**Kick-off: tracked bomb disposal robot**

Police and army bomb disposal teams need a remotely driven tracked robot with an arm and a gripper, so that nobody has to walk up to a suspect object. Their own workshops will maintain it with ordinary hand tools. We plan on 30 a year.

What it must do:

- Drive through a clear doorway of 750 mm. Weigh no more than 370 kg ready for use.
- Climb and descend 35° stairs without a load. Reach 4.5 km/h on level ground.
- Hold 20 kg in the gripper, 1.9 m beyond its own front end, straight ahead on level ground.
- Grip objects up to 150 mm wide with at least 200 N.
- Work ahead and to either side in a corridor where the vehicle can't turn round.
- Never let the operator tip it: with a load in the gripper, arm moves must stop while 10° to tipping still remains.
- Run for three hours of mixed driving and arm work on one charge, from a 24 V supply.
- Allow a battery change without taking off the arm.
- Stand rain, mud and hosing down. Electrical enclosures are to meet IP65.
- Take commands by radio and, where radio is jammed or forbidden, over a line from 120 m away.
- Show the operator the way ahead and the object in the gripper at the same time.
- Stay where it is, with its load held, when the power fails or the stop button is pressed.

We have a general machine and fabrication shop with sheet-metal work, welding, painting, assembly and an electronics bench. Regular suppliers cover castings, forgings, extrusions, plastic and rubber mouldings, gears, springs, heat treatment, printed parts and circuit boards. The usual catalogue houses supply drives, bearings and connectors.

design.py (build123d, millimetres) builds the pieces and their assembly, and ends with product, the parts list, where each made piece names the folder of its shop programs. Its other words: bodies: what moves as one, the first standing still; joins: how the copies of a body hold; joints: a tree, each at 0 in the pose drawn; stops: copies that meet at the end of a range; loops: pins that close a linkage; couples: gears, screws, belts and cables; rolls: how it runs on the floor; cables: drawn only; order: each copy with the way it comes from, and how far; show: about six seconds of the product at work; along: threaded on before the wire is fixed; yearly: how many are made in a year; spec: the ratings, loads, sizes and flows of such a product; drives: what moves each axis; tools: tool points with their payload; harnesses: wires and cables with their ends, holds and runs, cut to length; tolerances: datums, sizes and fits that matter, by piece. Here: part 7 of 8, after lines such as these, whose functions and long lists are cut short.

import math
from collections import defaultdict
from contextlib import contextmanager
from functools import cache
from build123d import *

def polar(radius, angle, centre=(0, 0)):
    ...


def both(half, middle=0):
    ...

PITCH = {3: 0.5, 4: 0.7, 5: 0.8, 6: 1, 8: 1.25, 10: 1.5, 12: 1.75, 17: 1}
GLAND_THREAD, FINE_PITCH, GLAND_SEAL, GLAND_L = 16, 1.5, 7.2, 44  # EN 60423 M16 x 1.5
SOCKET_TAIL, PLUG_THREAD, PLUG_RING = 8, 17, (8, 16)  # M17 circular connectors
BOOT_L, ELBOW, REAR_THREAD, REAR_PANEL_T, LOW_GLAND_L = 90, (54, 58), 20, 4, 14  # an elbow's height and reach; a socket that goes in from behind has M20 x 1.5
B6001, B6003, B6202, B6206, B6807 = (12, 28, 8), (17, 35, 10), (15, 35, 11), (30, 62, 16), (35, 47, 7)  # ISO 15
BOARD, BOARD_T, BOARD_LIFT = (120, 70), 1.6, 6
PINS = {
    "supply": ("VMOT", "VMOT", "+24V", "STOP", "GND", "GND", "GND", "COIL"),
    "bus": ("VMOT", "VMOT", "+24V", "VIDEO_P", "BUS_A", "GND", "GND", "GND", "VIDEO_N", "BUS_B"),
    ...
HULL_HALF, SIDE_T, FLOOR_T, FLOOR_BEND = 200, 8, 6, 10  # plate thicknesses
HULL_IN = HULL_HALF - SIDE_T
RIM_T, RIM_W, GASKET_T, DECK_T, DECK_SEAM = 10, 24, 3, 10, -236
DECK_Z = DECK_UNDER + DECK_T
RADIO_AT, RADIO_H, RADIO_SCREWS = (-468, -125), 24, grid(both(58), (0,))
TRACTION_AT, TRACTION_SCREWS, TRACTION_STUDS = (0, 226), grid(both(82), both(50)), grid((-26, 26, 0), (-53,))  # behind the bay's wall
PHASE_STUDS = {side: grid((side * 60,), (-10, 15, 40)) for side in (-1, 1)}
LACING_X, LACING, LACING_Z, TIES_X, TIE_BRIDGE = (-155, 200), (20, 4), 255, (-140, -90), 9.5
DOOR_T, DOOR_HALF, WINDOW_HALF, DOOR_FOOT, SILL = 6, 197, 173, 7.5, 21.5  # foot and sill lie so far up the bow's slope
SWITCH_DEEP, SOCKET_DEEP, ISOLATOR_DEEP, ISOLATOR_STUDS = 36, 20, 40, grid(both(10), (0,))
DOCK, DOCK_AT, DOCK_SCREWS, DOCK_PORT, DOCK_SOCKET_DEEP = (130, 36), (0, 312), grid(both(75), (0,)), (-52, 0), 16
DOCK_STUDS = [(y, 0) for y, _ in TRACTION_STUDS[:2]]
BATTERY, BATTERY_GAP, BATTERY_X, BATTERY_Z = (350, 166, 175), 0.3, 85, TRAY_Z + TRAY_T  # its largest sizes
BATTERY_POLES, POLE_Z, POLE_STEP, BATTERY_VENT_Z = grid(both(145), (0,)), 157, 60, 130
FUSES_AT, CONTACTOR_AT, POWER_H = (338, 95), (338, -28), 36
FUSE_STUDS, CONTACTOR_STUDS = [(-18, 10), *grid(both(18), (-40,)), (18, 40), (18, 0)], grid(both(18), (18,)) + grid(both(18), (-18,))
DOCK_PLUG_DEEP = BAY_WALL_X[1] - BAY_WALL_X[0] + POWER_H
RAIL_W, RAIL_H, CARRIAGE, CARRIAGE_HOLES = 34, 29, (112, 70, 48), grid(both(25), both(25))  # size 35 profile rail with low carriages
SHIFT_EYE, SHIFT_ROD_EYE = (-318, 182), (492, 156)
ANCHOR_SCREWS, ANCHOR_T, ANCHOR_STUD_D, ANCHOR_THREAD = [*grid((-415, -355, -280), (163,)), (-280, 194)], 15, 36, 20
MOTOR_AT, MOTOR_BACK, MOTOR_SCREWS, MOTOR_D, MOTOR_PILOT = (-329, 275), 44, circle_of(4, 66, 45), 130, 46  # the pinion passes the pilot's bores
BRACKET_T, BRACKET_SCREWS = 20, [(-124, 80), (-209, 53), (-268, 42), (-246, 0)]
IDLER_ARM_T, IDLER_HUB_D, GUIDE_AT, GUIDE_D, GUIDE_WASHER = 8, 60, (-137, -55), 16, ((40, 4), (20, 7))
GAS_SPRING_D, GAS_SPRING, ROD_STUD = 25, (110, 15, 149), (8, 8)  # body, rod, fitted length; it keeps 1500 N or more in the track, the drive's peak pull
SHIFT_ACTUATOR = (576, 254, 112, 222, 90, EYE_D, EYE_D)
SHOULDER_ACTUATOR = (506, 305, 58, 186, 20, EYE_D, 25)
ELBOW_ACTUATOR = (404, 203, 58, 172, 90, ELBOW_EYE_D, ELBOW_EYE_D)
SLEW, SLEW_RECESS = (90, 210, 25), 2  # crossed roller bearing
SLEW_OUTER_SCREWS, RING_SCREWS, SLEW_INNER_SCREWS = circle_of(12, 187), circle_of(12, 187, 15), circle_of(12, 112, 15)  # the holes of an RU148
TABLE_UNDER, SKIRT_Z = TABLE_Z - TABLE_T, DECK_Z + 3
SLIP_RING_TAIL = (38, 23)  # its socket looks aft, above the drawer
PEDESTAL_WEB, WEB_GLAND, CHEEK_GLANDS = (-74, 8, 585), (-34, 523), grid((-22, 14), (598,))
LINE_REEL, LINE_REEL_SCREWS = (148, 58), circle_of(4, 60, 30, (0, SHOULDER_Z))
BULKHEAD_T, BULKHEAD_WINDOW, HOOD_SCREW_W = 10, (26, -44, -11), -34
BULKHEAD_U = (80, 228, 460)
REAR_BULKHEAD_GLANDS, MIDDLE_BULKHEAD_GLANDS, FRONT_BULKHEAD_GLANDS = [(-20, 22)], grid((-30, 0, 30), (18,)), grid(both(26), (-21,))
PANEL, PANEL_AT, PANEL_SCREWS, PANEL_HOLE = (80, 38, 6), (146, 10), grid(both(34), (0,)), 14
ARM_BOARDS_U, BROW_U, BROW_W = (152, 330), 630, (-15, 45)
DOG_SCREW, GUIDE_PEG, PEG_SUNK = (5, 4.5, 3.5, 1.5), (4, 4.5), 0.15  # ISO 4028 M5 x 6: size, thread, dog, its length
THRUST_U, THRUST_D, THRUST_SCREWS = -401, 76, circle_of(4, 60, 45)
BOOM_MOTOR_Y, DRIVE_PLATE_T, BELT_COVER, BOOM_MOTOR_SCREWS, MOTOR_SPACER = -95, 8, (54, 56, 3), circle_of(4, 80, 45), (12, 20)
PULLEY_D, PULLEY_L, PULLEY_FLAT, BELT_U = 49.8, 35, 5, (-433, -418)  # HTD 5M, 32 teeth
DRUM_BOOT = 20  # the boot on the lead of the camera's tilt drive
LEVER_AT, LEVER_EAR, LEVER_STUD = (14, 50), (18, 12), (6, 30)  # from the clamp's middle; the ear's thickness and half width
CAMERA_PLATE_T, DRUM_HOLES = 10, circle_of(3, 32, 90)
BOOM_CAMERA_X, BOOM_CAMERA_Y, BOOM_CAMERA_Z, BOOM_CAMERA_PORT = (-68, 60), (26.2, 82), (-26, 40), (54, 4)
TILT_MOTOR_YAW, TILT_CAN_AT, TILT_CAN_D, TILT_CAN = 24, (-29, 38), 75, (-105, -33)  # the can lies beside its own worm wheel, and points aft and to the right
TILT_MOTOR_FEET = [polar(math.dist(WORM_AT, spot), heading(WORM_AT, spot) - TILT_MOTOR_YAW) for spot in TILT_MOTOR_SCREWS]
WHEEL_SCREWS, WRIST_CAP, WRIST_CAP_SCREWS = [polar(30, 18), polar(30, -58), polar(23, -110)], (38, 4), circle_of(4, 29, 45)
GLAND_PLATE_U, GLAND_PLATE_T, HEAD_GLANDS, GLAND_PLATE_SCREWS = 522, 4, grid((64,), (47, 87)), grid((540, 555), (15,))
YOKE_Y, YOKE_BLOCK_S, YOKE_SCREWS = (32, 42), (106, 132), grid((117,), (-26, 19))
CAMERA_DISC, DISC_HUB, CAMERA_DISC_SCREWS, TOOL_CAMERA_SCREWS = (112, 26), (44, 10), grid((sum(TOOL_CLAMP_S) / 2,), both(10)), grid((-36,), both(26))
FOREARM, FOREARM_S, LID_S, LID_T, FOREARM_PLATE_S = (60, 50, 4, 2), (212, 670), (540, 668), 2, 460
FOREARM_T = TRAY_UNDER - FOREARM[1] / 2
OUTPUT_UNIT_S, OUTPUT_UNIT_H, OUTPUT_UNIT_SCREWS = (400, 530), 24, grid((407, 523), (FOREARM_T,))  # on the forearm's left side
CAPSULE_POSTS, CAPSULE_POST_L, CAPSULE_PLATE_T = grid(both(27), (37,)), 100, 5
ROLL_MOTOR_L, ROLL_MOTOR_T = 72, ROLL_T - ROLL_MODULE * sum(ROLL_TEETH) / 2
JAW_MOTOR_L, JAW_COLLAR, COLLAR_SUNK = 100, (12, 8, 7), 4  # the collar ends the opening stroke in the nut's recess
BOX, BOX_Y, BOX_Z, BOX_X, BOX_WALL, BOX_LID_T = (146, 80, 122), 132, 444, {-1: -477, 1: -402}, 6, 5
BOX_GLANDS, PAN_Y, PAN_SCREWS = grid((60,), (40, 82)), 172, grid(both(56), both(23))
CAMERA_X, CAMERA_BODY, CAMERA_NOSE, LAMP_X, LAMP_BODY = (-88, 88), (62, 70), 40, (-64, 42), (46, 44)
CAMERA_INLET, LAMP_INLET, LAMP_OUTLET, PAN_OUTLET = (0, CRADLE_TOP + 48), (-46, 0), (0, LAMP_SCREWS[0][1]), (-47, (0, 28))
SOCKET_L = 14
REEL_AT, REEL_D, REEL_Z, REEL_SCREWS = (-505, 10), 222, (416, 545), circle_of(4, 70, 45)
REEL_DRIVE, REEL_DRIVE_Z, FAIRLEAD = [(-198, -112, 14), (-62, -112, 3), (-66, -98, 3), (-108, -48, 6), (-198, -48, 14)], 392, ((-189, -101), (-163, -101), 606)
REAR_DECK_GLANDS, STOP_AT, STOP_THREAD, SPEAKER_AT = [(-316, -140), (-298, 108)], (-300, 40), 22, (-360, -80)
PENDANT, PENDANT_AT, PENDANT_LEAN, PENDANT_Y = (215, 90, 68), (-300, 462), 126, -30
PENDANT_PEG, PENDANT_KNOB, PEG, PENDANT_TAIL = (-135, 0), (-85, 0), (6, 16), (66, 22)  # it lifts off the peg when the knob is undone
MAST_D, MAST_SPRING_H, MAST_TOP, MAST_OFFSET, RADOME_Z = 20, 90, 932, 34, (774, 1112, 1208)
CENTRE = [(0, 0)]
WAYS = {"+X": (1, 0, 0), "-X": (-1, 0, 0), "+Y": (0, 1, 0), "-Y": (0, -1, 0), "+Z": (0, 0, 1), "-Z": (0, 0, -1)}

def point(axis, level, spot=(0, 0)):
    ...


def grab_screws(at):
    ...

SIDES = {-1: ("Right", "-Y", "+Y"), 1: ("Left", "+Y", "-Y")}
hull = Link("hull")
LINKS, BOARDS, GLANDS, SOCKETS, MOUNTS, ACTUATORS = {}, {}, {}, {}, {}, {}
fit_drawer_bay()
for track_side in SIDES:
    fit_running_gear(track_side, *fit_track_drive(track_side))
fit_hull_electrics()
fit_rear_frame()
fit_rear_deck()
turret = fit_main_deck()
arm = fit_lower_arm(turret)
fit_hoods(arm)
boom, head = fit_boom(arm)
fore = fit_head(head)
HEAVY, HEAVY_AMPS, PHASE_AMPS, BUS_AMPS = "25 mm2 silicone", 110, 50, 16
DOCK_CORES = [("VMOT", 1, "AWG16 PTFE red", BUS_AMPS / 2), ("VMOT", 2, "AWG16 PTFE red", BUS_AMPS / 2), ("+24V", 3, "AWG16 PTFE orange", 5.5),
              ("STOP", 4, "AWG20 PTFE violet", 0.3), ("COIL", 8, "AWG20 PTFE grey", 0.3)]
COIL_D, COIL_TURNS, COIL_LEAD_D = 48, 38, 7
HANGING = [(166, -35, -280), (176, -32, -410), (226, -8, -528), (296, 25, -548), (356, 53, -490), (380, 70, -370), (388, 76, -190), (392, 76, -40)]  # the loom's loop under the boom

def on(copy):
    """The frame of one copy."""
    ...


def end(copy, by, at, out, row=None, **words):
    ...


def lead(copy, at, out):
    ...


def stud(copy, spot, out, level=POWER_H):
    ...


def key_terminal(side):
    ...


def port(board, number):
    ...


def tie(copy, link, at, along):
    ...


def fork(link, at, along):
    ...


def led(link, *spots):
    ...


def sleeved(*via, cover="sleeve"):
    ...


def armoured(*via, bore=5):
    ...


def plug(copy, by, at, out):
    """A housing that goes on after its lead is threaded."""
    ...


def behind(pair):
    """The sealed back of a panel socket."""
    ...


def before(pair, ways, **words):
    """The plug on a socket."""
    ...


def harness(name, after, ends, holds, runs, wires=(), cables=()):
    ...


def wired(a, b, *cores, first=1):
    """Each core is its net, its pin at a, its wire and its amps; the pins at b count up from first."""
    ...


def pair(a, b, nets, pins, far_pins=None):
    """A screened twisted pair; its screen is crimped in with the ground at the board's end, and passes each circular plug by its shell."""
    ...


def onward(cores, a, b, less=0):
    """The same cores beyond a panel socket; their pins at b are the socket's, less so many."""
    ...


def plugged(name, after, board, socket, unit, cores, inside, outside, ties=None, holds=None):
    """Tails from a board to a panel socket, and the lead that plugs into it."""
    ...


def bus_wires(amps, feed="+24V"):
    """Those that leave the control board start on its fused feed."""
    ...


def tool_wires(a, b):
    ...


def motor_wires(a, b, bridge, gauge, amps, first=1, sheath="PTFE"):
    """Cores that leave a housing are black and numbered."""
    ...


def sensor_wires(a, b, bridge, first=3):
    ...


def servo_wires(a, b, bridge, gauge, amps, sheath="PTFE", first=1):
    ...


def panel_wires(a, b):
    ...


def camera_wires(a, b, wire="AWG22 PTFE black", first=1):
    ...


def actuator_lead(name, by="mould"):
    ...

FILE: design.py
def wire_drawer():
    (rear, front), done = BATTERY_POLES, "@battery bar"
    pole = lambda number, spot, out: stud(f"Battery-{number}", spot, out, POLE_Z)
    for name, net, a, b, wire, amps in (
        ("Battery link", "MID", pole(1, rear, "+Y"), pole(2, rear, "-Y"), f"{HEAVY} red", HEAVY_AMPS),
        ("Battery plus", "BAT", pole(2, front, "+X"), stud("Fuse block-1", FUSE_STUDS[0], "-X"), f"{HEAVY} red", HEAVY_AMPS),
        ("Battery minus", "BAT-", pole(1, front, (0.8, -0.6, 0)), stud("Isolator-1", ISOLATOR_STUDS[0], "-X", -ISOLATOR_DEEP), f"{HEAVY} black", HEAVY_AMPS),
        ("Key switch link", "F3", stud("Fuse block-1", FUSE_STUDS[3], "+X"), key_terminal(1), "AWG16 PTFE orange", 5.5),
    ):
        harness(name, done, {"a": a, "b": b}, {}, [["a", "b"]], wired("a", "b", (net, 1, wire, amps)))
    for number, (hand, _, _) in enumerate(SIDES.values(), 1):
        ends = {"a": end(f"Battery-{number}", "fitting", (BATTERY[0] / 2, 0, BATTERY_VENT_Z), "+X"), "b": end(f"Gas outlet-{number}", "fitting", (0, 0, -FLOOR_T - 10), "-Z")}
        harness(f"{hand} vent hose", done, ends, {}, [["a", "b"]], cables=[{"kind": "PU hose 6x4", "d": 6, "from": "a", "to": "b"}])
    ends = {"socket": end("Charging socket-1", "solder", (0, 0, -SOCKET_DEEP), "-Z", pitch=5), "plus": stud("Fuse block-1", FUSE_STUDS[4], "-Y"),
            "minus": end("Isolator-1", "spade 6.3", (0, -12, -ISOLATOR_DEEP), "-Z")}
    harness("Charging lead", done, ends, {}, [["socket", *led(hull, (385, 70, 335)), "plus"], ["socket", *led(hull, (390, 50, 328), (378, -55, 330)), "minus"]],
            [["CHARGE", "socket.1", "plus.1", "4 mm2 flex red", 15], ["BAT-", "socket.2", "minus.1", "4 mm2 flex black", 15]])
    bar = lambda side: {name: tie("Battery bar-1", hull, (BATTERY_X + x, side * 25, BATTERY_Z + BATTERY[2] + 7), "+X") for name, (x, _) in (("rear", rear), ("front", front))}
    plus, minus = (stud("Dock socket-1", spot, "-Y", -DOCK_SOCKET_DEEP) for spot in DOCK_STUDS)
    harness("Drawer return", done, {"a": stud("Isolator-1", ISOLATOR_STUDS[1], "+X", -ISOLATOR_DEEP), "b": minus}, bar(1),
            [["a", *led(hull, (370, 5, 352)), "front", "rear", "b"]], wired("a", "b", ("GND", 1, f"{HEAVY} black", HEAVY_AMPS)))
    ends = {"tracks": stud("Contactor-1", CONTACTOR_STUDS[2], "-X"), "motors": stud("Contactor-1", CONTACTOR_STUDS[3], "-Y"), "logic": key_terminal(-1),
            "coil": end("Contactor-1", "Micro-Fit 2x1", (-28, -12, 20), "-X"), "plus": plus, "dock": end("Dock socket-1", "Mini-Fit 2x3", (*DOCK_PORT, -DOCK_SOCKET_DEEP), "-Z")}
    runs = [["tracks", "front"], ["motors", *led(hull, (335, -70, 335)), "front"], ["logic", *led(hull, (330, 60, 338)), "front"], ["coil", "front"],
            sleeved("front", "rear", cover="ties"), ["rear", "plus"], ["rear", "dock"]]
    wires = [[net, f"dock.{pin}", to, wire, amps] for pin, (to, (net, _, wire, amps)) in enumerate(zip(("motors.1", "motors.1", "logic.1", "coil.1", "coil.2"), DOCK_CORES), 1)]
    harness("Drawer loom", done, ends, bar(-1), runs, [["VTRACK", "tracks.1", "plus.1", f"{HEAVY} red", 90], *wires])


def wire_controller():
    """Its commands run forward between the two motors, away from their phases."""
    controller = "Traction controller-1"
    ends = {"board": port("control", 1), "dock": end("Dock plug-1", "Mini-Fit 2x3", (*DOCK_PORT, -DOCK_PLUG_DEEP), "-Z"), "minus": stud(controller, TRACTION_STUDS[2], "-Y")}
    harness("Control feed", "Deck gasket-1", ends, {"fork": fork(hull, (-300, -24, 325), "-X")},
            [sleeved("board", *led(hull, (-505, -24, 352), (-400, -24, 338)), "fork"), ["fork", "dock"], ["fork", "minus"]],
            wired("board", "dock", *DOCK_CORES) + [["GND", f"board.{pin}", "minus.1", "AWG16 PTFE black", 7.3] for pin in (5, 6, 7)])
    harness("Traction command", "Deck gasket-1", {"a": port("control", 5), "b": end(controller, "Micro-Fit 2x2", (0, -20, POWER_H), "+Z", "+X")}, {},
            [sleeved("a", *led(hull, (-460, 0, 335), (-380, 0, 315)), "b")],
            [*wired("a", "b", ("STOP", 1, "AWG24 PTFE violet", 0.05), ("GND", 2, "AWG24 PTFE black", 0.05)), pair("a", "b", PINS["traction"][2:], (3, 4))])


def wire_side(side):
    hand, number, bridge = SIDES[side][0], (side + 3) // 2, 2 + side
    controller, y = "Traction controller-1", side * (HULL_IN - TIE_BRIDGE)
    ends = {**{net: stud(controller, spot, "+X" if side > 0 else "-X") for net, spot in zip("UVW", PHASE_STUDS[side])}, "hall": end(controller, "Micro-Fit 2x4", (side * 30, 45, POWER_H), "+Z", "+X"),
            "motor": lead(f"Traction motor-{number}", (*polar(MOTOR_D / 2, side * 55), 120), (*polar(1, side * 55), 0))}
    ends["motor"]["row"] = hull.way("+Y")
    wires = [[f"{hand} {net}", f"{net}.1", f"motor.{pin}", f"16 mm2 silicone {colour}", PHASE_AMPS] for pin, net, colour in zip((1, 2, 3), "UVW", ("yellow", "green", "blue"))]
    wires += wired("hall", "motor", *((f"{hand} {net}", pin, "AWG24 PTFE white", 0.6) for pin, net in enumerate(("5V", "0V", "HA", "HB", "HC", "BRAKE+", "BRAKE-"), 1)), first=4)
    harness(f"{hand} motor leads", "Deck gasket-1", ends, {}, [*([net, "motor"] for net in "UVW"), sleeved("hall", "motor")], wires)
    ties = {name: tie(f"Lacing bar-{number}", hull, (x, y, LACING_Z - 5), "+X") for name, x in zip(("rear", "front"), TIES_X)}
    tails = [sleeved("a", *led(hull, (-420, 150 if side > 0 else 60, 356), (-330, side * 160, 345), (-245, side * 170, 290)), "rear"), ["rear", "front", "b"]]
    plugged(f"{hand} shift", "Deck gasket-1", port("hull", bridge + 2), SOCKETS[f"side {side}"][0], actuator_lead(f"{hand.lower()} shift"), servo_wires("a", "b", bridge, 16, 7),
            tails, armoured("a", *led(hull, (-40, side * 275, 240)), "b"), ties)


def wire_rear():
    radio = lambda by, x, y: end("Radio-1", by, (x, y, RADIO_H), "+Z", "+X", fitted_in_place=True)
    harness("Hull bus", "Deck gasket-1", {"a": port("control", 2), "b": port("hull", 1)}, {}, [["a", *led(hull, (-508, 70, 345)), "b"]], bus_wires(BUS_AMPS, "VBUS1"))
    harness("Radio lead", "Deck gasket-1", {"a": port("control", 6), "b": radio("Micro-Fit 2x3", 38, 18)}, {}, [["a", *led(hull, (-423, -55, 338)), "b"]],
            [*wired("a", "b", *((net, pin, "AWG22 PTFE grey", 0.4) for pin, net in enumerate(PINS["radio"][:4], 1))), pair("a", "b", PINS["radio"][4:], (5, 6))])
    harness("Stop lead", "Deck gasket-1", {"a": port("control", 7), "b": end("Stop button-1", "Micro-Fit 2x1", (-10.5, 0, -DECK_T - 16), "-X")}, {},
            [["a", *led(hull, (-400, -20, 358), (-365, 55, 360)), "b"]], wired("a", "b", ("VSTOP", 1, "AWG20 PTFE orange", 0.4), ("STOP", 2, "AWG20 PTFE violet", 0.4)))
    harness("Speaker lead", "Deck gasket-1", {"a": radio("Micro-Fit 2x2", 38, -14), "b": end("Speaker-1", "Micro-Fit 2x2", (0, 0, -DECK_T), "-Z")}, {}, [["a", "b"]],
            wired("a", "b", *((net, pin, "AWG24 PTFE white", 0.8) for pin, net in enumerate(("SPK+", "SPK-", "MIC+", "MIC-"), 1))))
    ring_socket = end("Slip ring stator-1", "Mini-Fit 2x5", (-SLIP_RING_TAIL[0] / 2, 0, 7 - SLIP_RING_TAIL[1]), "-X")
    harness("Slip ring feed", "Deck gasket-1", {"a": port("control", 4), "b": ring_socket}, {"deck": {**MOUNTS["deck"], "after": "@main deck"}},
            [sleeved("a", *led(hull, (-390, 20, 352), (-240, 0, 355)), "deck", "b", cover="braid")], bus_wires(BUS_AMPS, "VBUS3"))
    cores = [*wired("a", "b", ("VHAND", 1, "AWG22 silicone black", 0.1), ("GND", 2, "AWG22 silicone black", 0.1)), pair("a", "b", PINS["hand"][2:], (3, 4))]
    plugged("Hand controller", "Deck gasket-1", port("control", 8), SOCKETS["tail"][0], lead("Hand controller-1", (-PENDANT[0] - PENDANT_TAIL[0], 0, PENDANT_TAIL[1]), "-X"), cores,
            [["a", *led(hull, (-450, 10, 345)), "b"]],
            sleeved("a", *led(hull, (-640, 25, 400), (-650, 60, 620), (-665, 110, 600), (-690, 120, 430), (-750, 90, 400), (-805, 50, 600)), "clip", *led(hull, (-560, 0, 760)), "b"), holds={"clip": MOUNTS["hand"]})
    harness("Tether lead", None, {"a": {**radio("RJ45", -2, 16), "after": "Deck gasket-1"}, "b": lead("Reel frame-1", (-20, -40, REEL_Z[1] + 12), "+Z")},
            {"gland": GLANDS["tail"][0], "post": MOUNTS["post"], "top": MOUNTS["tether"]},
            [["a", *led(hull, (-515, -104, 368)), "gland", *led(hull, (-665, -115, 300), (-620, -135, 200), (-600, -150, 100), (-690, -165, 70), (-745, -175, 170)), "post",
              *led(hull, (-770, -165, 560), (-795, -135, 650)), "top", *led(hull, (-600, -90, 695)), "b"]], cables=[{"kind": "black Cat6 PUR cable", "d": 6, "from": "a", "to": "b", "amps": 0.3}])
    aerials = {"video": ("Radome tube-1", RADOME_Z[0], [(-690, -170, 680)]), "disc": ("Disc aerial-1", -16, []), "whip": ("Whip aerial-1", -16, [])}
    harness("Aerial leads", None, {**{f"{name} port": {**radio("SMA", -32, y), "after": "Deck gasket-1"} for name, y in zip(aerials, (-22, -8, 6))},
                                   **{name: end(copy, "SMA", (0, 0, z), "-Z") for name, (copy, z, _) in aerials.items()}},
            {"gland": GLANDS["tail"][1], "fork": fork(hull, (-660, -20, 500), "+Z")},
            [*([f"{name} port", *led(hull, (-512, -45, 350)), "gland"] for name in aerials), sleeved("gland", *led(hull, (-640, -20, 380)), "fork"), *(["fork", *led(hull, *way), name] for name, (_, _, way) in aerials.items())],
            cables=[{"kind": "black RG316 coax", "d": 2.5, "from": f"{name} port", "to": name, "amps": 0.2} for name in aerials])
    (upper,), (lower,) = SOCKETS["box rear"], SOCKETS["box elbow"]
    plugged("Reel motor", "Fan knob-2", port("box -1", 3), lower, lead("Reel frame-1", (-150, REEL_DRIVE[0][1], REEL_DRIVE_Z + 18), "-Y"), motor_wires("a", "b", 1, 18, 1.5),
            [["a", "b"]], armoured("a", *led(hull, (-620, -185, 400)), "b"))
    plugged("Mast", "Fan knob-2", port("box -1", 1), upper, lead("Radome tube-1", (13, 0, 817), "+X"), wired("a", "b", ("+24V", 3, "AWG20 PTFE black", 0.2), ("GND", 6, "AWG20 PTFE black", 0.2)),
            [["a", "b"]], armoured("a", *led(hull, (-640, -215, 570), (-665, -230, 700), (-655, -205, 800)), "b"))

def wire_camera_head(side):
    hand, number, box = SIDES[side][0], (side + 3) // 2, f"box {side}"
    source, cores = (port("control", 3), bus_wires(2, "VBUS2")) if side < 0 else (port("hull", 2), bus_wires(2))
    deck, wall = SOCKETS["rear deck"][number - 1], SOCKETS[f"{box} front"][0]
    harness(f"{hand} deck tails", "Deck gasket-1", {"a": source, "b": behind(deck)}, {}, [sleeved("a", *led(hull, (-370, side * 110, 352)), "b", cover="ties")], cores)
    harness(f"{hand} box bus", None, {"a": before(deck, 10), "b": before(wall, 10)}, {}, [sleeved("a", *led(hull, (-305, -165, 480) if side < 0 else (-245, 160, 492)), "b")], bus_wires(2))
    harness(f"{hand} box tails", "Fan knob-2", {"a": behind(wall), "b": port(box, 3 - number)}, {}, [["a", "b"]], bus_wires(2))
    ports = {"pan": port(box, 4), "tilt": port(box, 5), "video": port(box, 6)}
    tilt_angle = wired("tilt", "head", ("POS3", 2, "AWG26 PTFE black", 0.02), first=8)  # both angle sensors are fed from the pan port
    harness(f"{hand} camera head", "Fan knob-2", {**ports, "head": end(f"Pan foot-{number}", "Micro-Fit 2x7", (0, 0, 0), "-Z")}, {},
            [[name, *led(LINKS[box], (0, PAN_Y - BOX_Y + 6, BOX[2] - 30)), "head"] for name in ports],
            servo_wires("pan", "head", 2, 22, 0.4) + motor_wires("tilt", "head", 3, 22, 0.4, 6) + tilt_angle + camera_wires("video", "head", first=9))
    (inlet, outlet), wire, body, camera = SOCKETS[f"lamp {side}"], "AWG20 silicone black", f"Pan body-{number}", f"Drive camera-{number}"
    video = pair("a", "b", ("CAM_P", "CAM_N"), (4, 5))
    harness(f"{hand} lamp lead", None, {"a": end(body, "M12 5", point("X", PAN_OUTLET[0] - SOCKET_L, PAN_OUTLET[1]), "-X"), "b": before(inlet, 5)}, {},
            [sleeved("a", *led(on(body), (-150, -side * 8, 60), (-172, -side * 25, 150), (-150, -side * 48, 222)), "b")], camera_wires("a", "b", wire))
    harness(f"{hand} camera lead", None, {"a": before(outlet, 5), "b": end(camera, "M12 5", point("X", CAMERA_X[0] - SOCKET_L, CAMERA_INLET), "-X")}, {},
            [sleeved("a", "b")], [*wired("a", "b", ("VCAM", 1, wire, 0.2), ("GND", 2, wire, 0.2)), video])


def wire_turret():
    (feed_x, hole_z), (bus_x, _), (first, second, third, fourth) = *CHEEK_GLANDS, SOCKETS["junction"]
    (web,), (root,) = SOCKETS["pedestal"], SOCKETS["arm rear"]
    harness("Turret feed", BOARDS["turret"], {"a": lead("Slip ring rotor-1", (0, 0, TABLE_UNDER - DECK_Z - 5), "+Z"), "b": port("turret", 1)}, {"lid": GLANDS["hub"][0], "cheek": GLANDS["cheek"][0]},
            [["a", "lid"], sleeved("lid", *led(turret, (feed_x / 2, 24, 570)), "cheek"), sleeved("cheek", *led(turret, (-34, -90, 594), (-55, -103, 570)), "b", cover="ties")], bus_wires(BUS_AMPS))
    harness("Pedestal tails", BOARDS["turret"], {"a": port("turret", 2), "b": behind(web)}, {"cheek": GLANDS["cheek"][1]},
            [sleeved("a", *led(turret, (43, -103, 570), (24, -90, 594)), "cheek", cover="ties"), sleeved("cheek", *led(turret, (bus_x + 14, 26, hole_z - 22), (44, 0, 540), (10, -32, 525)), "b")], bus_wires(BUS_AMPS))
    harness("Arm bus", "Pivot cap-1", {"a": before(web, 10), "b": before(root, 10)}, {},
            [sleeved("a", *led(turret, (-160, -32, 545), (-150, -25, 598), (-75, -20, 610), (-48, -20, 700), (-28, -20, 735)), "b")], bus_wires(BUS_AMPS))
    harness("Arm tails", "Pivot cap-1", {"a": behind(root), "b": port("arm 1", 1)}, {}, [["a", "b"]], bus_wires(BUS_AMPS))
    plugged("Shoulder", BOARDS["turret"], port("turret", 3), first, actuator_lead("shoulder"), servo_wires("a", "b", 1, 16, 6), [["a", "b"]],
            armoured("a", *led(turret, (-45, -185, 575), (10, -135, 545), (90, -95, 535)), *led(on(ACTUATORS["shoulder"][0]), (-16, -66, 120), (-6, -66, 215)), "b"))
    power, sensor = motor_wires("a", "b", 3, 16, 7), sensor_wires("a", "b", 3)
    harness("Turret drive tails", BOARDS["turret"], {"a": port("turret", 5), "b": behind(fourth)}, {}, [["a", "b"]], power + sensor)
    harness("Turret drive lead", "Turret sensor-1", {"a": before(fourth, 5), "motor": end("Turret motor-1", "M12 power 2", (20, -23, 30), "-Y"), "sensor": lead("Turret sensor-1", (15.5, -9, 12), "+X")},
            {"fork": fork(turret, (105, -140, 520), "-Z")},
            [armoured("a", *led(turret, (65, -185, 580)), "fork"), sleeved("fork", "sensor"), armoured("fork", *led(turret, (150, -95, 485), (200, -20, 500)), "motor")],
            onward(power, "a", "motor") + onward(sensor, "a", "sensor", 2))
    plugged("Line reel", BOARDS["turret"], port("turret", 4), second, lead("Line reel-1", (0, 0, LINE_REEL[1] + 34), "+Z"), motor_wires("a", "b", 2, 16, 2), [["a", "b"]],
            armoured("a", *led(turret, (-10, -195, 665)), "b"))
    plugged("Panel", BOARDS["turret"], port("turret", 7), third, lead("Socket panel-1", (-21, 0, 26), "+Z"), panel_wires("a", "b"), [["a", "b"]],
            armoured("a", *led(turret, (35, -195, 670), (35, -165, 800)), "b"))


def wire_arm():
    (right, middle, left), hooded = SOCKETS["arm middle"], SOCKETS["arm middle"][-1][1]
    harness("Arm link", "Pivot cap-1", {"a": port("arm 1", 2), "b": port("arm 2", 1)}, {}, [["a", *led(arm, (BULKHEAD_U[1] + BULKHEAD_T / 2, 0, -17)), "b"]], bus_wires(10))
    harness("Panel link", "Socket panel-2", {name: end(f"Socket panel-{k}", "Micro-Fit 2x1", (0, 0, 0), "-Z") for k, name in enumerate("ab", 1)}, {}, [["a", "b"]], panel_wires("a", "b"))
    runs, tails, wires = [sleeved("a", "hood", cover="spiral")], [], []
    for bridge, (side, (hand, _, _)) in enumerate(SIDES.items(), 1):
        runs.append(armoured("hood", *led(arm, (350, side * 30, 25), (370, side * 78, 140)), hand, bore=6))
        tails += servo_wires(hand, "b", bridge, 16, 7, first=5 * bridge - 4)
        wires += onward(servo_wires(hand, "b", bridge, 14, 7, first=5 * bridge - 4), "a", hand, 5 * bridge - 5)
    harness("Elbow tails", hooded, {"Right": port("arm 1", 3), "Left": port("arm 1", 4), "b": behind(middle)}, {}, [["Right", "b"], ["Left", "b"]], tails)
    harness("Elbow leads", None, {"a": before(middle, 10), "Right": actuator_lead("right elbow", "M17 5"), "Left": actuator_lead("left elbow", "M17 5")}, {"hood": MOUNTS["hood"]}, runs, wires)
    plugged("Telescope", hooded, port("arm 1", 5), right, lead("Telescope motor-1", (0, 0, 240), "+Z"), servo_wires("a", "b", 3, 16, 5), [["a", "b"]],
            armoured("a", *led(arm, (330, -36, 70)), *led(boom, (-230, -38, -230), (-150, -42, -60), (-135, -45, 40), (-100, -75, 40)), "b"))
    cores = [*camera_wires("video", "b"), pair("command", "b", ("BUS_A", "BUS_B"), (3, 4), (6, 7))]
    harness("Boom camera tails", hooded, {"video": port("arm 1", 6), "command": port("arm 1", 7), "b": behind(left)}, {}, [["video", "b"], ["command", "b"]], cores)
    camera, inlet = SOCKETS["boom camera"]
    tilt = [*camera_wires("a", "tilt")[:2], pair("a", "tilt", ("BUS_A", "BUS_B"), (6, 7), (3, 4))]
    harness("Boom camera lead", None, {"a": before(left, 7), "b": before(camera, 5), "tilt": before(inlet, 4)}, {"tube": MOUNTS["tube"]},
            [armoured("a", *led(arm, (330, 36, 70)), *led(boom, (-230, 38, -230), (-150, 42, -60), (-135, 44, 15), (-80, 42, 28)), "tube", bore=6),
             armoured("tube", *led(boom, (70, 62, 5), (85, 105, -55), (55, 95, -5), (90, 66, 35)), "b"), armoured("tube", *led(boom, (90, 48, -20), (160, 41, -58)), "tilt")],
            onward(cores[:-1], "a", "b") + tilt)
    harness("Camera drum lead", None, {"a": behind(inlet) | {"by": "solder", "pitch": 2}, "b": lead("Camera drum-1", (0, -DRUM_BOOT, 0), "-Y")}, {},
            [sleeved("a", *led(boom, (340, 41, 0), (348, 18, 30), (346, -20, 46), (320, -42, 70)), "b")], onward(tilt, "a", "b"))


def wire_head():
    """Four harnesses in a row, which part at the arm's nose, the head and the forearm."""
    (front,), (outlet, plate), (tab,) = (SOCKETS[name] for name in ("arm front", "head", "forearm"))
    roll, jaw = servo_wires("roll", "b", 2, 22, 1.2, "silicone"), motor_wires("jaw", "b", 3, 22, 1.2, 6)
    video, tilt = camera_wires("video", "b", first=8), servo_wires("tilt", "b", 1, 18, 5.4, "silicone", 13)
    harness("Head tails", "Pivot cap-1", {**{name: port("arm 2", number) for number, name in enumerate(("tilt", "roll", "jaw", "video"), 3)}, "b": behind(front)}, {},
            [sleeved("tilt", *led(arm, (318, 8, -14), (400, -14, -14)), "b", cover="ties"), ["roll", *led(arm, (347, 8, -14), (400, -14, -14)), "b"], ["jaw", "b"], ["video", "b"]], roll + jaw + video + tilt)
    harness("Head loom", None, {"a": before(front, 17), "b": before(plate, 17)}, {"nose": MOUNTS["nose"]},
            [sleeved("a", "nose", *led(boom, (140, -35, -170), *HANGING, (394, 70, 40)), "b")], onward(roll + jaw + video + tilt, "a", "b"))
    harness("Wrist lead", None, {"a": behind(plate), "tilt": plug("Tilt motor-1", "M17 5", (0, 33, TILT_CAN_AT[1]), "+Y"), "b": before(tab, 12, fitted_in_place=True)}, {},
            [sleeved("a", *led(head, (575, 85, 110), (565, 125, 90)), "tilt"), sleeved("a", *led(head, (600, 72, 70), (600, 70, -20), (560, 30, -75), (560, -40, -45)), "b")],
            onward(roll + jaw + video, "a", "b") + onward(tilt, "a", "tilt", 12))
    inside = {"roll": plug("Roll motor-1", "JST XH 5", (-4, 0, -ROLL_MOTOR_L), "-Z"), "jaw": plug("Wrist slip ring-1", "JST XH 2", (-11, 0, 23), "-X")}
    harness("Forearm loom", None, {"a": behind(tab), "camera": plug("Tool camera-1", "M12 5", (-36, -32 - SOCKET_L, 40), "-Y"), **{name: {**at, "after": "@gripper"} for name, at in inside.items()}},
            {"gland": GLANDS["gripper"][0]},
            [armoured("a", *led(fore, (365, -75, -70), (320, -100, -20), (250, -115, 90)), "camera"), armoured("a", *led(fore, (430, -48, -80), (480, -40, -20)), "gland"), *(["gland", name] for name in inside)],
            onward(roll, "a", "roll") + onward(jaw, "a", "jaw", 5) + onward(video, "a", "camera", 7))
    harness("Tool feed", "Pivot cap-1", {"a": port("arm 2", 7), "b": lead("Coil socket-1", (0, 0, -BULKHEAD_T), "-Z")}, {}, [["a", "b"]], tool_wires("a", "b"))
    harness("Tool lead", None, {"a": behind(outlet), "b": plug("Tool output unit-1", "M8 4", (OUTPUT_UNIT_S[0], (FOREARM[0] + OUTPUT_UNIT_H) / 2, FOREARM_T), "-X")}, {"forearm": MOUNTS["forearm"]},
            [sleeved("a", *led(head, (570, 66, 0), (585, 66, -70), (600, 55, -110)), "forearm", "b")], tool_wires("a", "b"))
    harness("Jaw motor leads", None, {"a": lead("Wrist slip ring rotor-1", (5, 0, 33), "+X"), "b": lead("Jaw motor-1", (10, 0, -JAW_MOTOR_L), "-Z")}, {}, [["a", "b"]],
            wired("a", "b", ("M3A", 1, "AWG24 PTFE red", 1.2), ("M3B", 2, "AWG24 PTFE blue", 1.2)))


def coiled_lead(per_turn=4):
    """The tool circuit's retractile lead, 2 x 0.5 and a screened pair, from the coil socket to the head's lower plug; it is wound round the loom's loop, and its turns crowd together at the bottom."""
    loop, count, through = Edge.make_spline([Vector(spot) for spot in HANGING]), COIL_TURNS * per_turn, []
    for k in range(count + 1):
        t = 0.62 * k / count + 0.38 * (k / count) ** 8
        section = Plane(loop @ t, x_dir=Vector(0, 1, 0).cross(loop % t), z_dir=loop % t)
        here, ahead = (section.from_local_coords(polar(COIL_D / 2, 360 * k / per_turn + turn)) for turn in (0, 90))
        rise = loop.length * (0.62 + 8 * 0.38 * (k / count) ** 7) / (2 * math.pi * COIL_TURNS)
        carrier = arm.name if t < 0.62 else "middle tube" if t < 0.85 else head.name
        through.append([carrier, boom.spot(*here), boom.way(tuple((ahead - section.origin + section.z_dir * rise).normalized()))])
    passes = lambda link, level, spot: [link.name, link.spot(*point("X", level, spot)), link.way("+X")]
    start = [passes(arm, BULKHEAD_U[2] + BULKHEAD_T / 2 + GLAND_L, FRONT_BULKHEAD_GLANDS[1]), passes(arm, BROW_U, (0, -30))]
    return {"d": COIL_LEAD_D, "finish": "black rubber", "through": [*start, *through, passes(head, GLAND_PLATE_U - BOOT_L, HEAD_GLANDS[0])]}


wire_drawer()
wire_controller()
wire_rear()
for track_side in SIDES:
    wire_side(track_side)
    wire_camera_head(track_side)
wire_turret()
wire_arm()
wire_head()


# ======== Parts list
SHEET, BAR, STEEL, TUBE = "aluminium 5052-H32", "aluminium 6061-T6", "mild steel S235", "structural steel S355"
STAINLESS, ALLOY, BRONZE = "stainless steel 303", "alloy steel 42CrMo4", "phosphor bronze"
GREEN, BLACK, GREY, PALE, OLIVE, WHITE = (f"#{colour} paint" for colour in ("1f3324", "17191d", "2f3338", "a9a48e", "4b5040", "cfcfd2"))
BRIGHT, ZINC, OILED, RUBBER = "stainless steel", "zinc steel", "blackened steel", "black rubber"
TRACTION_MOTOR = "flat brushless geared motor 24 V 1000 W, 1800 W for 10 min, 10:1, 420 rpm, 38 N m for 10 min, 50 peak, with spring brake and Hall encoder"
TENSIONER = "nitrogen gas spring 25 x 190, stroke 80, charged to 2200 N, 3400 N at full stroke, rod end M8"
DRAWER_DOCK = "blind-mate drawer connector with floating contacts, 2 x 150 A on M6 studs and 6 x 13 A, touch-proof socket"
ISOLATOR = "battery isolating switch 22 mm, 24 V 150 A, IP67, with a tab on its battery stud and a push-on handle"
TURRET_MOTOR = "self-locking worm geared motor 24 V 150 W, 200:1, 15 rpm, 42 N m"
ABSOLUTE = "an absolute multi-turn position sensor on its output, 5 V, analogue"
TELESCOPE_MOTOR = f"DC geared motor 24 V 100 W, 12:1, 250 rpm, 3.5 N m, with {ABSOLUTE}"
TILT_MOTOR = f"DC worm geared motor 24 V 130 W, 100:1, 30 rpm, 22 N m, 24 peak, keyed shaft 12, with a wrap spring brake and {ABSOLUTE}"
WORM_BEARING = "needle thrust bearing AXK 1226 with two washers AS 1226, static 29 kN"
ROLL_MOTOR = f"DC geared motor 32 mm, 24 V 40 W, 30 rpm, 8 N m, with a wrap spring brake and {ABSOLUTE}"
JAW_MOTOR = "DC geared motor 28 mm, 24 V 30 W, 72 rpm, 2.5 N m, with a slip clutch at that torque and a threaded shaft M8 in thrust bearings; slotted end cap"
TELESCOPE_SCREW = "two-stage telescopic lead screw, stroke 700: Tr12 x 3 with a keyway, a hollow Tr20 x 3 keyed to it, and a bronze flange nut for each"
SLEEVE_BEARING = "needle thrust bearing AXK 2035 with two washers AS 2035, static 47 kN"
TURRET_SENSOR = "absolute magnetic multi-turn encoder 36 mm, 5 V, analogue output"
SLEWING_RING = "sealed crossed roller bearing RU148, 90 x 210 x 25, static 76.8 kN"
TURRET_SLIP_RING, WRIST_SLIP_RING = "slip ring 54 mm, IP65, 6 ways of 10 A and 2 screened signal pairs", "capsule slip ring 22 mm, 2 ways, 2 A each"
RAIL = "black-chromed profile rail guide size 35, without preload, with two low carriages with double seals and scrapers, static roll moment 1160 N m each"
PAN_TILT = "pan and tilt head, 340 by 120 degrees, with a self-locking worm geared motor 24 V 6 W, end switches and an absolute magnetic angle sensor (360 degrees, 5 V, analogue) on each axis, and five ways through for its camera"
BOOM_CAMERA = "sealed colour zoom camera 24 V 4 W, balanced video, with 20 W halogen lamp and a self-locking 3 W tilt motor with end switches; tilt and zoom are commanded by RS-485"
TETHER_REEL = "tether reel with geared motor 24 V 30 W and 150 m of fibre"
VIDEO_AERIAL = "omnidirectional video aerial with a 24 V 5 W amplifier in a radome, on a 20 mm tube"
SCREW_STANDARD = {"Cap": "ISO4762", "Button": "ISO7380", "Countersunk": "ISO10642"}
BEARINGS = {"6001": None, "6003": None, "6202": None, "6206": (B6206, 200), "6807": (B6807, 30)}


def threads(size, start, end, spots=CENTRE, axis="Z", male=False):
    return [{"male": male, "d": size, "pitch": PITCH.get(size, FINE_PITCH), "from": point(axis, start, s), "to": point(axis, end, s)} for s in spots]


def studs(size, start, end, spots=CENTRE):
    return threads(size, start, end, spots, male=True)


def nose(way, level, spot):
    """The thread on a unit's own socket."""
    return threads(PLUG_THREAD, *(level + reach * sum(WAYS[way]) for reach in PLUG_RING), [spot], way[1], True)


def bought(name, grams, finish=BLACK, material="aluminium", threads=()):
    return {"bought": name, "grams": grams, "finish": finish, "material": material, **({"threads": threads} if threads else {})}


def actuator_name(newtons, speed, size):
    return f"ball screw linear actuator 24 V, {newtons} N, {speed} mm/s, stroke {size[1]}, with brake, end switches and potentiometer, IP65"


def bearing_ring(number, data):
    if not data:
        return {"bought": f"BEARING {number}"}
    return bought("sealed ball bearing {}, {} x {} x {}".format(number, *data[0]), data[1] / 2, "steel", "hardened steel")


REAR_SOCKET_THREADS = studs(REAR_THREAD, -REAR_PANEL_T, PLUG_RING[0]) + studs(PLUG_THREAD, *PLUG_RING)
MADE = {
    "Left side": (SHEET, GREEN),
    "Right side": (SHEET, GREEN),
    "Hull floor": (SHEET, GREEN),
    "Hull rim": (SHEET, GREEN),
    "Deck gasket": ("foam", RUBBER),
    "Deck spacer": ("stainless steel 304", BRIGHT),
    "Battery pad": ("rubber EPDM", RUBBER),
    "Tail boss": (BAR, GREEN),
    "Front shelf": (SHEET, GREEN),
    "Lacing bar": (SHEET, GREEN),
    "Rear shelf": (SHEET, GREEN),
    "Battery tray": (SHEET, GREEN),
    "Bow door": (SHEET, GREEN),
    "Door gasket": ("foam", RUBBER),
    "Door boss": (BAR, GREEN),
    "Bay wall": (SHEET, GREEN),
    "Drawer tail": (SHEET, GREEN),
    "Drawer pin": (STAINLESS, BRIGHT),
    "Drawer runner": ("acetal (POM)", "white plastic"),
    "Battery stop": (SHEET, GREEN),
    "Socket flange": (SHEET, OLIVE),
    "Battery post": (BAR, GREEN),
    "Battery bar": (BAR, "aluminium"),
    "Fuse bar": ("copper", "tin"),
    "Traction bar": ("copper", "tin"),
    "Main deck": (BAR, GREEN),
    "Rear deck": (BAR, GREEN),
    "Handle leg": (STEEL, BLACK),
    "Handle bar": (STEEL, BLACK),
    "Hanger": (BAR, GREEN),
    "Hanger rib": (BAR, GREEN),
    "Road wheel": ("acetal (POM)", "#2b2c31 plastic"),
    "Wheel axle": (STAINLESS, BRIGHT),
    "Hub cap": (STAINLESS, "#9a9680 stainless steel"),
    "Wheel beam": (BAR, BLACK),
    "Slide strip": ("PTFE", "black plastic"),
    "Beam spacer": (BAR, BLACK),
    "Guide channel": (BAR, BLACK),
    "Rail stop": (STAINLESS, BRIGHT),
    "Beam lug": (BAR, BLACK),
    "Eye pin": (ALLOY, ZINC),
    "Shift anchor": (STEEL, PALE),
    "Anchor stud": (ALLOY, ZINC),
    "Track": ("rubber NR", "#353437 rubber"),
    "Sprocket": (BAR, BLACK),
    "Sprocket ring": (BAR, BLACK),
    "Sprocket shaft": (ALLOY, OILED),
    "Sprocket cap": (ALLOY, OILED),
    "Drive pinion": (ALLOY, OILED),
    "Idle gear": (ALLOY, OILED),
    "Drive gear": (ALLOY, OILED),
    "Left gear case": (BAR, BLACK),
    "Right gear case": (BAR, BLACK),
    "Left case cover": (BAR, BLACK),
    "Right case cover": (BAR, BLACK),
    "Motor cone": (BAR, "#555b68 paint"),
    "Tension bracket": (BAR, PALE),
    "Bracket rib": (BAR, PALE),
    "Guide post": (STAINLESS, BRIGHT),
    "Guide washer": (STAINLESS, BRIGHT),
    "Idler arm": (BAR, BLACK),
    "Idler hub": (BAR, PALE),
    "Guide bar": (ALLOY, ZINC),
    "Spring pot": (BAR, BLACK),
    "Pot plug": (TUBE, BLACK),
    "Pot cap": (BAR, "aluminium"),
    "Plunger": (ALLOY, ZINC),
    "Pot foot": (BAR, PALE),
    "Ring gear": ("steel C45", OILED),
    "Turret hub": (BAR, "aluminium"),
    "Turret table": (BAR, GREY),
    "Hub lid": (BAR, GREY),
    "Drum flange": (SHEET, BLACK),
    "Drum skirt": (SHEET, BLACK),
    "Left cheek": (BAR, GREY),
    "Right cheek": (BAR, GREY),
    "Pedestal web": (BAR, GREY),
    "Lift lug": (BAR, GREY),
    "Junction cover": (BAR, GREY),
    "Sensor cover": ("PA12", GREY),
    "Turret pinion": (ALLOY, OILED),
    "Sensor pinion": ("acetal (POM)", "white plastic"),
    "Arm side": (SHEET, GREY),
    "Arm web": (SHEET, GREY),
    "Arm gusset": (SHEET, GREY),
    "Arm brow": (SHEET, GREY),
    "Arm hub": (BAR, GREY),
    "Rear bulkhead": (SHEET, GREY),
    "Middle bulkhead": (SHEET, GREY),
    "Hood frame": (SHEET, GREY),
    "Front bulkhead": (SHEET, GREY),
    "Tall hood": (SHEET, GREY),
    "Low hood": (SHEET, GREY),
    "Port strip": (SHEET, GREY),
    "Pivot pin": (STAINLESS, BRIGHT),
    "Pivot cap": (BAR, GREY),
    "Cross shaft": (ALLOY, ZINC),
    "Inner sleeve": (BAR, BLACK),
    "Outer sleeve": (BAR, BLACK),
    "Tail sleeve": (BAR, BLACK),
    "Cradle bar": (BAR, GREY),
    "Saddle": (BAR, GREY),
    "Saddle cap": (BAR, GREY),
    "Camera clamp": (BAR, GREY),
    "Camera saddle": (BAR, GREY),
    "Camera plate": (BAR, GREY),
    "Plug bracket": (STEEL, ZINC),
    "Outer tube": (BAR, BLACK),
    "Middle tube": (ALLOY, OILED),
    "Inner tube": (ALLOY, OILED),
    "Large guide": (BRONZE, "bronze"),
    "Small guide": (BRONZE, "bronze"),
    "Guide peg": (STAINLESS, BRIGHT),
    "Middle piston": (BRONZE, "bronze"),
    "Inner piston": (BRONZE, "bronze"),
    "Thrust housing": (BAR, BLACK),
    "Drive plate": (BAR, BLACK),
    "Belt cover": ("PA12", BLACK),
    "Spacer 20": (BAR, "aluminium"),
    "Tube end": (ALLOY, ZINC),
    "Head block": (BAR, GREY),
    "Worm": (ALLOY, OILED),
    "Wrist pin": (ALLOY, OILED),
    "Gland plate": (TUBE, GREY),
    "Worm cover": (SHEET, GREY),
    "Wheel guard": ("PA12", GREY),
    "Left yoke": (BAR, GREY),
    "Right yoke": (BAR, GREY),
    "Yoke block": (BAR, BLACK),
    "Tool tube": (BAR, BLACK),
    "Tool clamp": (BAR, BLACK),
    "Tool strap": (BAR, BLACK),
    "Tool seat": (BAR, BLACK),
    "Tool holder": (BAR, BLACK),
    "Camera disc": (BAR, BLACK),
    "Tool tray": (BAR, GREY),
    "Gland tab": (BAR, GREY),
    "Forearm": (BAR, GREY),
    "Forearm lid": (SHEET, GREY),
    "Forearm end": (SHEET, GREY),
    "Rear rail": (BAR, GREY),
    "Grip housing": (BAR, GREY),
    "Grip hood": (SHEET, GREY),
    "Grip back": (BAR, GREY),
    "Wrist neck": (BAR, BLACK),
    "Roll plate": (BAR, "aluminium"),
    "Capsule plate": (BAR, "aluminium"),
    "Roll pinion": (ALLOY, OILED),
    "Roll gear": (ALLOY, OILED),
    "Spindle": (ALLOY, OILED),
    "Palm": (BAR, BLACK),
    "Jaw": (ALLOY, ZINC),
    "Jaw pad": ("rubber NBR", RUBBER),
    "Jaw nut": (BRONZE, "bronze"),
    "Jaw collar": (STAINLESS, BRIGHT),
    "Claw": (TUBE, BLACK),
    "Deck lug": (BAR, GREEN),
    "Box stand": (BAR, BLACK),
    "Rear box": (BAR, BLACK),
    "Box lid": (SHEET, BLACK),
    "Box panel": (SHEET, BLACK),
    "Data plate": (SHEET, "aluminium"),
    "Holster": (STEEL, BLACK),
    "Pan riser": (BAR, BLACK),
    "Tether eye": (STEEL, BLACK),
    "Frame plate": (STEEL, BLACK),
    "Frame arm": (STEEL, BLACK),
    "Frame bar": (STEEL, BLACK),
    "Frame post": (STEEL, BLACK),
    "Frame top": (STEEL, BLACK),
    "Mast": (BAR, BLACK),
    "Mast clamp": (BAR, BLACK),
    "Mast saddle": (BAR, BLACK),
    "Control board": ("FR4", "green"),
    "Motor board": ("FR4", "green"),
    "Light motor board": ("FR4", "green"),
}
MADE_THREADS = {
    "Guide post": studs(12, -4, -18),
    "Tension bracket": threads(12, *both(BRACKET_T / 2), [GUIDE_AT], "Y"),
    "Plunger": studs(10, 3 - IDLER_HUB_D / 2, 14 - IDLER_HUB_D / 2),
    "Idler hub": threads(10, -IDLER_HUB_D / 2, -15, axis="X"),
    "Anchor stud": studs(ANCHOR_THREAD, -3, 0.5 - ANCHOR_T),
    "Shift anchor": threads(ANCHOR_THREAD, *both(ANCHOR_T / 2), [SHIFT_EYE], "Y"),
}
BOUGHT = {
    "Battery": bought("valve-regulated lead-acid battery 12 V 80 Ah, 350 x 166 x 175, with recessed M6 terminals and a central degassing port for a 6 mm hose", 25500, "dark grey plastic", "ABS"),
    "Fuse block": bought("fuse block 58 V, one feed, with trip-free breakers of 100 A, 18 A, 7.5 A and 20 A that are reset by hand", 220, "black plastic", "PA6", studs(6, POWER_H, POWER_H + 11, FUSE_STUDS[1:3])),
    "Contactor": bought("double-pole DC contactor 24 V 150 A, coil 0.3 A", 450, "black plastic", "PA6", studs(6, POWER_H, POWER_H + 11, CONTACTOR_STUDS[:2])),
    "Dock plug": bought(DRAWER_DOCK, 380, "black plastic", "PA6", studs(6, -DOCK_PLUG_DEEP, -DOCK_PLUG_DEEP - 11, DOCK_STUDS)),
    "Dock socket": bought(DRAWER_DOCK, 200, "black plastic", "PA6"),
    "Isolator": bought(ISOLATOR, 110, "black plastic", "PA6", studs(STOP_THREAD, 0, -DOOR_T)),
    "Isolator key": bought(ISOLATOR, 10, "black plastic", "PA6"),
    "Grab handle": bought("stainless bow handle 10 mm, 100 mm centres, tapped M6", 90, BRIGHT, "stainless steel", threads(6, 0, 12, grab_screws((0, 0)))),
    "Traction controller": bought("dual brushless motor controller 24 V, 2 x 100 A in the phases, 120 A peak, supply limited to 90 A, with brake outputs and an isolated RS-485 input", 1100, "aluminium", threads=studs(6, POWER_H, POWER_H + 11, TRACTION_STUDS[:1])),
    "Radio": bought("command and video radio 24 V 8 W with balanced video input, tether interface and audio codec", 350, "aluminium"),
    "Traction motor": bought(TRACTION_MOTOR, 9000, BLACK, "steel", threads(6, HULL_IN, HULL_IN - 14, MOTOR_SCREWS)),
    "Traction motor shaft": bought(TRACTION_MOTOR, 220, "steel", "steel"),
    "Shift actuator": bought(actuator_name(4500, 14, SHIFT_ACTUATOR), 4300),
    "Shift actuator rod": bought(actuator_name(4500, 14, SHIFT_ACTUATOR), 1100, "chrome", "stainless steel"),
    "Track cord": bought("endless woven aramid cord ply 2733 x 84 x 1.6, dipped for bonding to rubber, 40 kN", 400, "black fabric", "fabric"),
    "Worm wheel": bought("catalogue worm wheel, throated, CuSn12Ni, module 2.5, 40 teeth, centre distance 65, for a one-start right-hand ZA worm, 220 N m; hub bored and tapped by its maker", 2110, "bronze", "phosphor bronze",
                         threads(8, YOKE_Y[0], YOKE_Y[0] - 18, [(s, -t) for s, t in WHEEL_SCREWS])),
    "Gas spring": bought(TENSIONER, 190, OILED, "steel"),
    "Gas spring rod": bought(TENSIONER, 140, "chrome", "hardened steel", studs(ROD_STUD[0], GAS_SPRING[2], GAS_SPRING[2] + ROD_STUD[1])),
    "Shoulder actuator": bought(actuator_name(6000, 8, SHOULDER_ACTUATOR), 4300),
    "Shoulder actuator rod": bought(actuator_name(6000, 8, SHOULDER_ACTUATOR), 1100, "chrome", "stainless steel"),
    "Elbow actuator": bought(actuator_name(7000, 5, ELBOW_ACTUATOR), 4050),
    "Elbow actuator rod": bought(actuator_name(7000, 5, ELBOW_ACTUATOR), 850, "chrome", "stainless steel"),
    "Rail": bought(RAIL, 5370, OILED, "steel"),
    "Carriage": bought(RAIL, 1140, OILED, "steel", threads(8, CARRIAGE[2], CARRIAGE[2] - 12, CARRIAGE_HOLES)),
    "Rail cap": bought("hole cap C8 for a size 35 profile rail", 0.6, "black plastic", "acetal (POM)"),
    "Shaft seal": bought("radial shaft seal DIN 3760 30 x 55 x 7", 20, RUBBER, "rubber NBR"),
    "Shim ring": bought("supporting ring DIN 988 30 x 38 x 2", 7, "steel", "steel"),
    "Pinion shim": bought("supporting ring DIN 988 17 x 24 x 1.5", 3, "steel", "steel"),
    "Key 8x7x25": bought("parallel key DIN 6885 A 8 x 7 x 25", 10, "steel", "steel"),
    "Set screw M4x8": {"bought": "ISO4026 M4x8"},
    "Dog point screw": bought("set screw with a short dog point ISO 4028 M5 x 6", 0.6, OILED, "steel", studs(DOG_SCREW[0], DOG_SCREW[1], 0)),
    "Key switch": bought("key switch 22 mm, off and on, 24 V 10 A, IP67", 70, BRIGHT, "zinc", studs(STOP_THREAD, 0, -FLOOR_T)),
    "Charging socket": bought("two-pole charging socket M16 x 1.5, 20 A, with screw cap, IP67", 30, OLIVE, threads=studs(GLAND_THREAD, 0, -FLOOR_T)),
    "Breather": bought("membrane breather M16 x 1.5, IP67", 12, OLIVE, threads=studs(GLAND_THREAD, 0, -FLOOR_T)),
    "Gas outlet": bought("bulkhead outlet M16 x 1.5 for a 6 mm battery vent hose, with flame arrester", 18, OLIVE, threads=studs(GLAND_THREAD, 0, -FLOOR_T)),
    "Box O-ring": bought("O-ring 146 x 2 EPDM", 2, RUBBER, "rubber EPDM"),
    "Pan O-ring": bought("O-ring 36 x 2 EPDM", 0.5, RUBBER, "rubber EPDM"),
    "Junction O-ring": bought("O-ring 166 x 2 EPDM", 2, RUBBER, "rubber EPDM"),
    "Thrust bearing washer": bought(WORM_BEARING, 3, "steel", "hardened steel"),
    "Thrust bearing cage": bought(WORM_BEARING, 6, "steel", "hardened steel"),
    "Key 8x7": bought("parallel key DIN 6885 A 8 x 7 x 45", 19, "steel", "steel"),
    "Key 5x5": bought("parallel key DIN 6885 A 5 x 5 x 16", 3, "steel", "steel"),
    "Key 4x4": bought("parallel key DIN 6885 A 4 x 4 x 32", 4, "steel", "steel"),
    "Bush 12": bought("wrapped plain bush 12 x 14 x 10", 3, "bronze", "bronze"),
    "Bush 16": bought("sintered flanged bush 16 x 20 x 10, bore sized to E7 after pressing", 11, "bronze", "bronze"),
    "Bush 20": bought("composite flanged bush 20 x 23 x 11.5", 12, "bronze", "bronze"),
    "Bush 25": bought("composite flanged bush 25 x 28 x 21.5", 25, "bronze", "bronze"),
    "Guide bush": bought("wrapped composite bush 20 x 23 x 30", 22, "bronze", "bronze"),
    "Dowel 3x14": bought("hardened dowel pin ISO 8734 3 x 14", 0.8, "steel", "hardened steel"),
    "Dowel 3x12": {"bought": "ISO2338 3x12"},
    "Dowel 8x16": {"bought": "ISO2338 8x16"},
    "Dowel 6x16": {"bought": "ISO2338 6x16"},
    "Spring pin 8x24": bought("slotted spring pin ISO 8752 8 x 24, heavy", 5, "blackened steel", "spring steel"),
    "Dowel 6x60": {"bought": "ISO2338 6x60"},
    "Dowel 8x40": {"bought": "ISO2338 8x40"},
    "Dowel 10x60": {"bought": "ISO2338 10x60"},
    "Dowel 16x35": bought("hardened dowel pin ISO 8734 16 x 35", 55, "steel", "hardened steel"),
    "Washer M6": bought("large washer ISO 7093 M6", 3, BRIGHT, "stainless steel"),
    "Nut M6": {"bought": "ISO4032 M6"},
    "Standoff": bought("hexagon standoff M3 x 6, male and female", 1.2, "brass", "brass", threads(3, BOARD_LIFT, 1) + studs(3, 0, -4)),
    "Standoff M4": bought("hexagon standoff M4 x 100, male and female", 33, ZINC, "steel", threads(4, CAPSULE_POST_L, CAPSULE_POST_L - 10) + studs(4, 0, -8)),
    "Cable gland": bought("metal cable gland M16 x 1.5 with a slit multi-hole sealing insert, IP68", 35, OLIVE, threads=studs(GLAND_THREAD, 0, -6)),
    "Low gland": bought("short metal cable gland M16 x 1.5 with a slit sealing insert, IP68", 15, BLACK, threads=studs(GLAND_THREAD, 0, -6)),
    "Panel socket": bought("M17 circular panel socket M16 x 1.5, IP68, with a keyed insert to suit its lead and a sealed back", 20, OLIVE, threads=studs(GLAND_THREAD, 0, -SOCKET_TAIL) + studs(PLUG_THREAD, *PLUG_RING)),
    "Cable plug": bought("M17 circular cable plug, screened, IP68, with a keyed insert to suit its lead", 35, OLIVE, threads=threads(PLUG_THREAD, *PLUG_RING)),
    "Booted plug": bought("M17 circular cable plug, screened, IP68, with a keyed insert and a straight moulded boot", 60, BLACK, threads=threads(PLUG_THREAD, *PLUG_RING)),
    "Elbow plug": bought("M17 circular cable plug, screened, IP68, with a keyed insert and a booted elbow", 45, OLIVE, threads=threads(PLUG_THREAD, *PLUG_RING)),
    "Booted socket": bought("M17 circular socket, rear mounting M20 x 1.5, IP68, with a keyed insert and a straight moulded boot", 65, BLACK, threads=REAR_SOCKET_THREADS),
    "Elbow socket": bought("M17 circular socket, rear mounting M20 x 1.5, IP68, with a keyed insert and a sealed elbow", 40, OLIVE, threads=REAR_SOCKET_THREADS),
    "Coil socket": bought("four-pole bayonet socket M16 x 1.5 with potted leads, and its plug, IP68", 50, OLIVE, threads=studs(GLAND_THREAD, 0, -BULKHEAD_T)),
    "Tie mount": bought("bonded cable tie mount 20 x 20", 2, "black plastic", "PA6"),
    "Lead clip": bought("bonded spring clip for a 4.5 mm lead", 2, "black plastic", "PA6"),
    "Blanking cap": bought("blanking cap M16 x 1.5 for a spare port", 25, OLIVE, threads=studs(GLAND_THREAD, 0, -6)),
    "Socket panel": bought("sealed 24 V accessory panel with two capped sockets and two binding posts", 90, OLIVE, threads=threads(4, 0, PANEL[2], PANEL_SCREWS)),
    "Clamp lever": bought("adjustable clamping lever M6 x 30", 90, GREY, "zinc", studs(LEVER_STUD[0], 0, -LEVER_STUD[1])),
    "Dowel 8x30": {"bought": "ISO2338 8x30"},
    "Line hook": bought("square screw hook M5", 10, OILED, "steel", studs(5, 0, -5)),
    "Eye bolt": bought("eye bolt DIN 580 M8", 55, OLIVE, "steel", studs(8, 0, -13)),
    "Slewing ring outer": bought(SLEWING_RING, 2900, "steel", "hardened steel"),
    "Slewing ring inner": bought(SLEWING_RING, 2000, "steel", "hardened steel", threads(8, SLEW[2], 0, SLEW_INNER_SCREWS)),
    "Slip ring stator": bought(TURRET_SLIP_RING, 330, "aluminium"),
    "Slip ring rotor": bought(TURRET_SLIP_RING, 90, "aluminium"),
    "Turret motor": bought(TURRET_MOTOR, 2600),
    "Turret motor shaft": bought(TURRET_MOTOR, 115, "steel", "steel"),
    "Turret sensor": bought(TURRET_SENSOR, 180),
    "Turret sensor shaft": bought(TURRET_SENSOR, 20, "steel", "steel"),
    "Line reel": bought("enclosed line reel 148 x 58 with 30 m of twin lead and a rewinding motor 24 V 15 W", 1300, GREY),
    "Telescope motor": bought(TELESCOPE_MOTOR, 3900, BLACK, "steel", threads(6, 0, 14, BOOM_MOTOR_SCREWS)),
    "Telescope motor shaft": bought(TELESCOPE_MOTOR, 70, "steel", "steel", threads(6, THRUST_U - PULLEY_L, THRUST_U - PULLEY_L + 14)),
    "Telescope screw": bought(TELESCOPE_SCREW, 390, "steel", "steel", threads(6, THRUST_U - PULLEY_L, THRUST_U - PULLEY_L + 14)),
    "Telescope sleeve": bought(TELESCOPE_SCREW, 560, "steel", "steel"),
    "Telescope nut": bought(TELESCOPE_SCREW, 50, "bronze", "bronze"),
    "First stage nut": bought(TELESCOPE_SCREW, 155, "bronze", "bronze"),
    "Sleeve bearing washer": bought(SLEEVE_BEARING, 5, "steel", "hardened steel"),
    "Sleeve bearing cage": bought(SLEEVE_BEARING, 10, "steel", "hardened steel"),
    "Pulley": bought("timing pulley HTD 5M, 32 teeth, 15 wide, D bore 12", 120, "aluminium"),
    "Toothed belt": bought("timing belt HTD 350-5M-15", 20, RUBBER, "rubber"),
    "Boom camera": bought(BOOM_CAMERA, 700, GREY, threads=nose("-X", BOOM_CAMERA_X[0], BOOM_CAMERA_PORT)),
    "Camera drum": bought(BOOM_CAMERA, 400, GREY, threads=threads(5, 0, 12, DRUM_HOLES, "Y")),

    "Tilt motor": bought(TILT_MOTOR, 2200, PALE, "steel", threads(6, 0, 16, TILT_MOTOR_FEET)),
    "Tilt motor shaft": bought(TILT_MOTOR, 85, "steel", "hardened steel"),
    "Tool camera": bought("sealed colour camera 24 V 4 W, balanced video, with 20 W halogen lamp and microphone", 1000, "#4a5056 paint", threads=threads(5, 0, 12, TOOL_CAMERA_SCREWS)),
    "Tool output unit": bought("certified seven-way tool output unit 24 V with key interlock", 260, GREY),
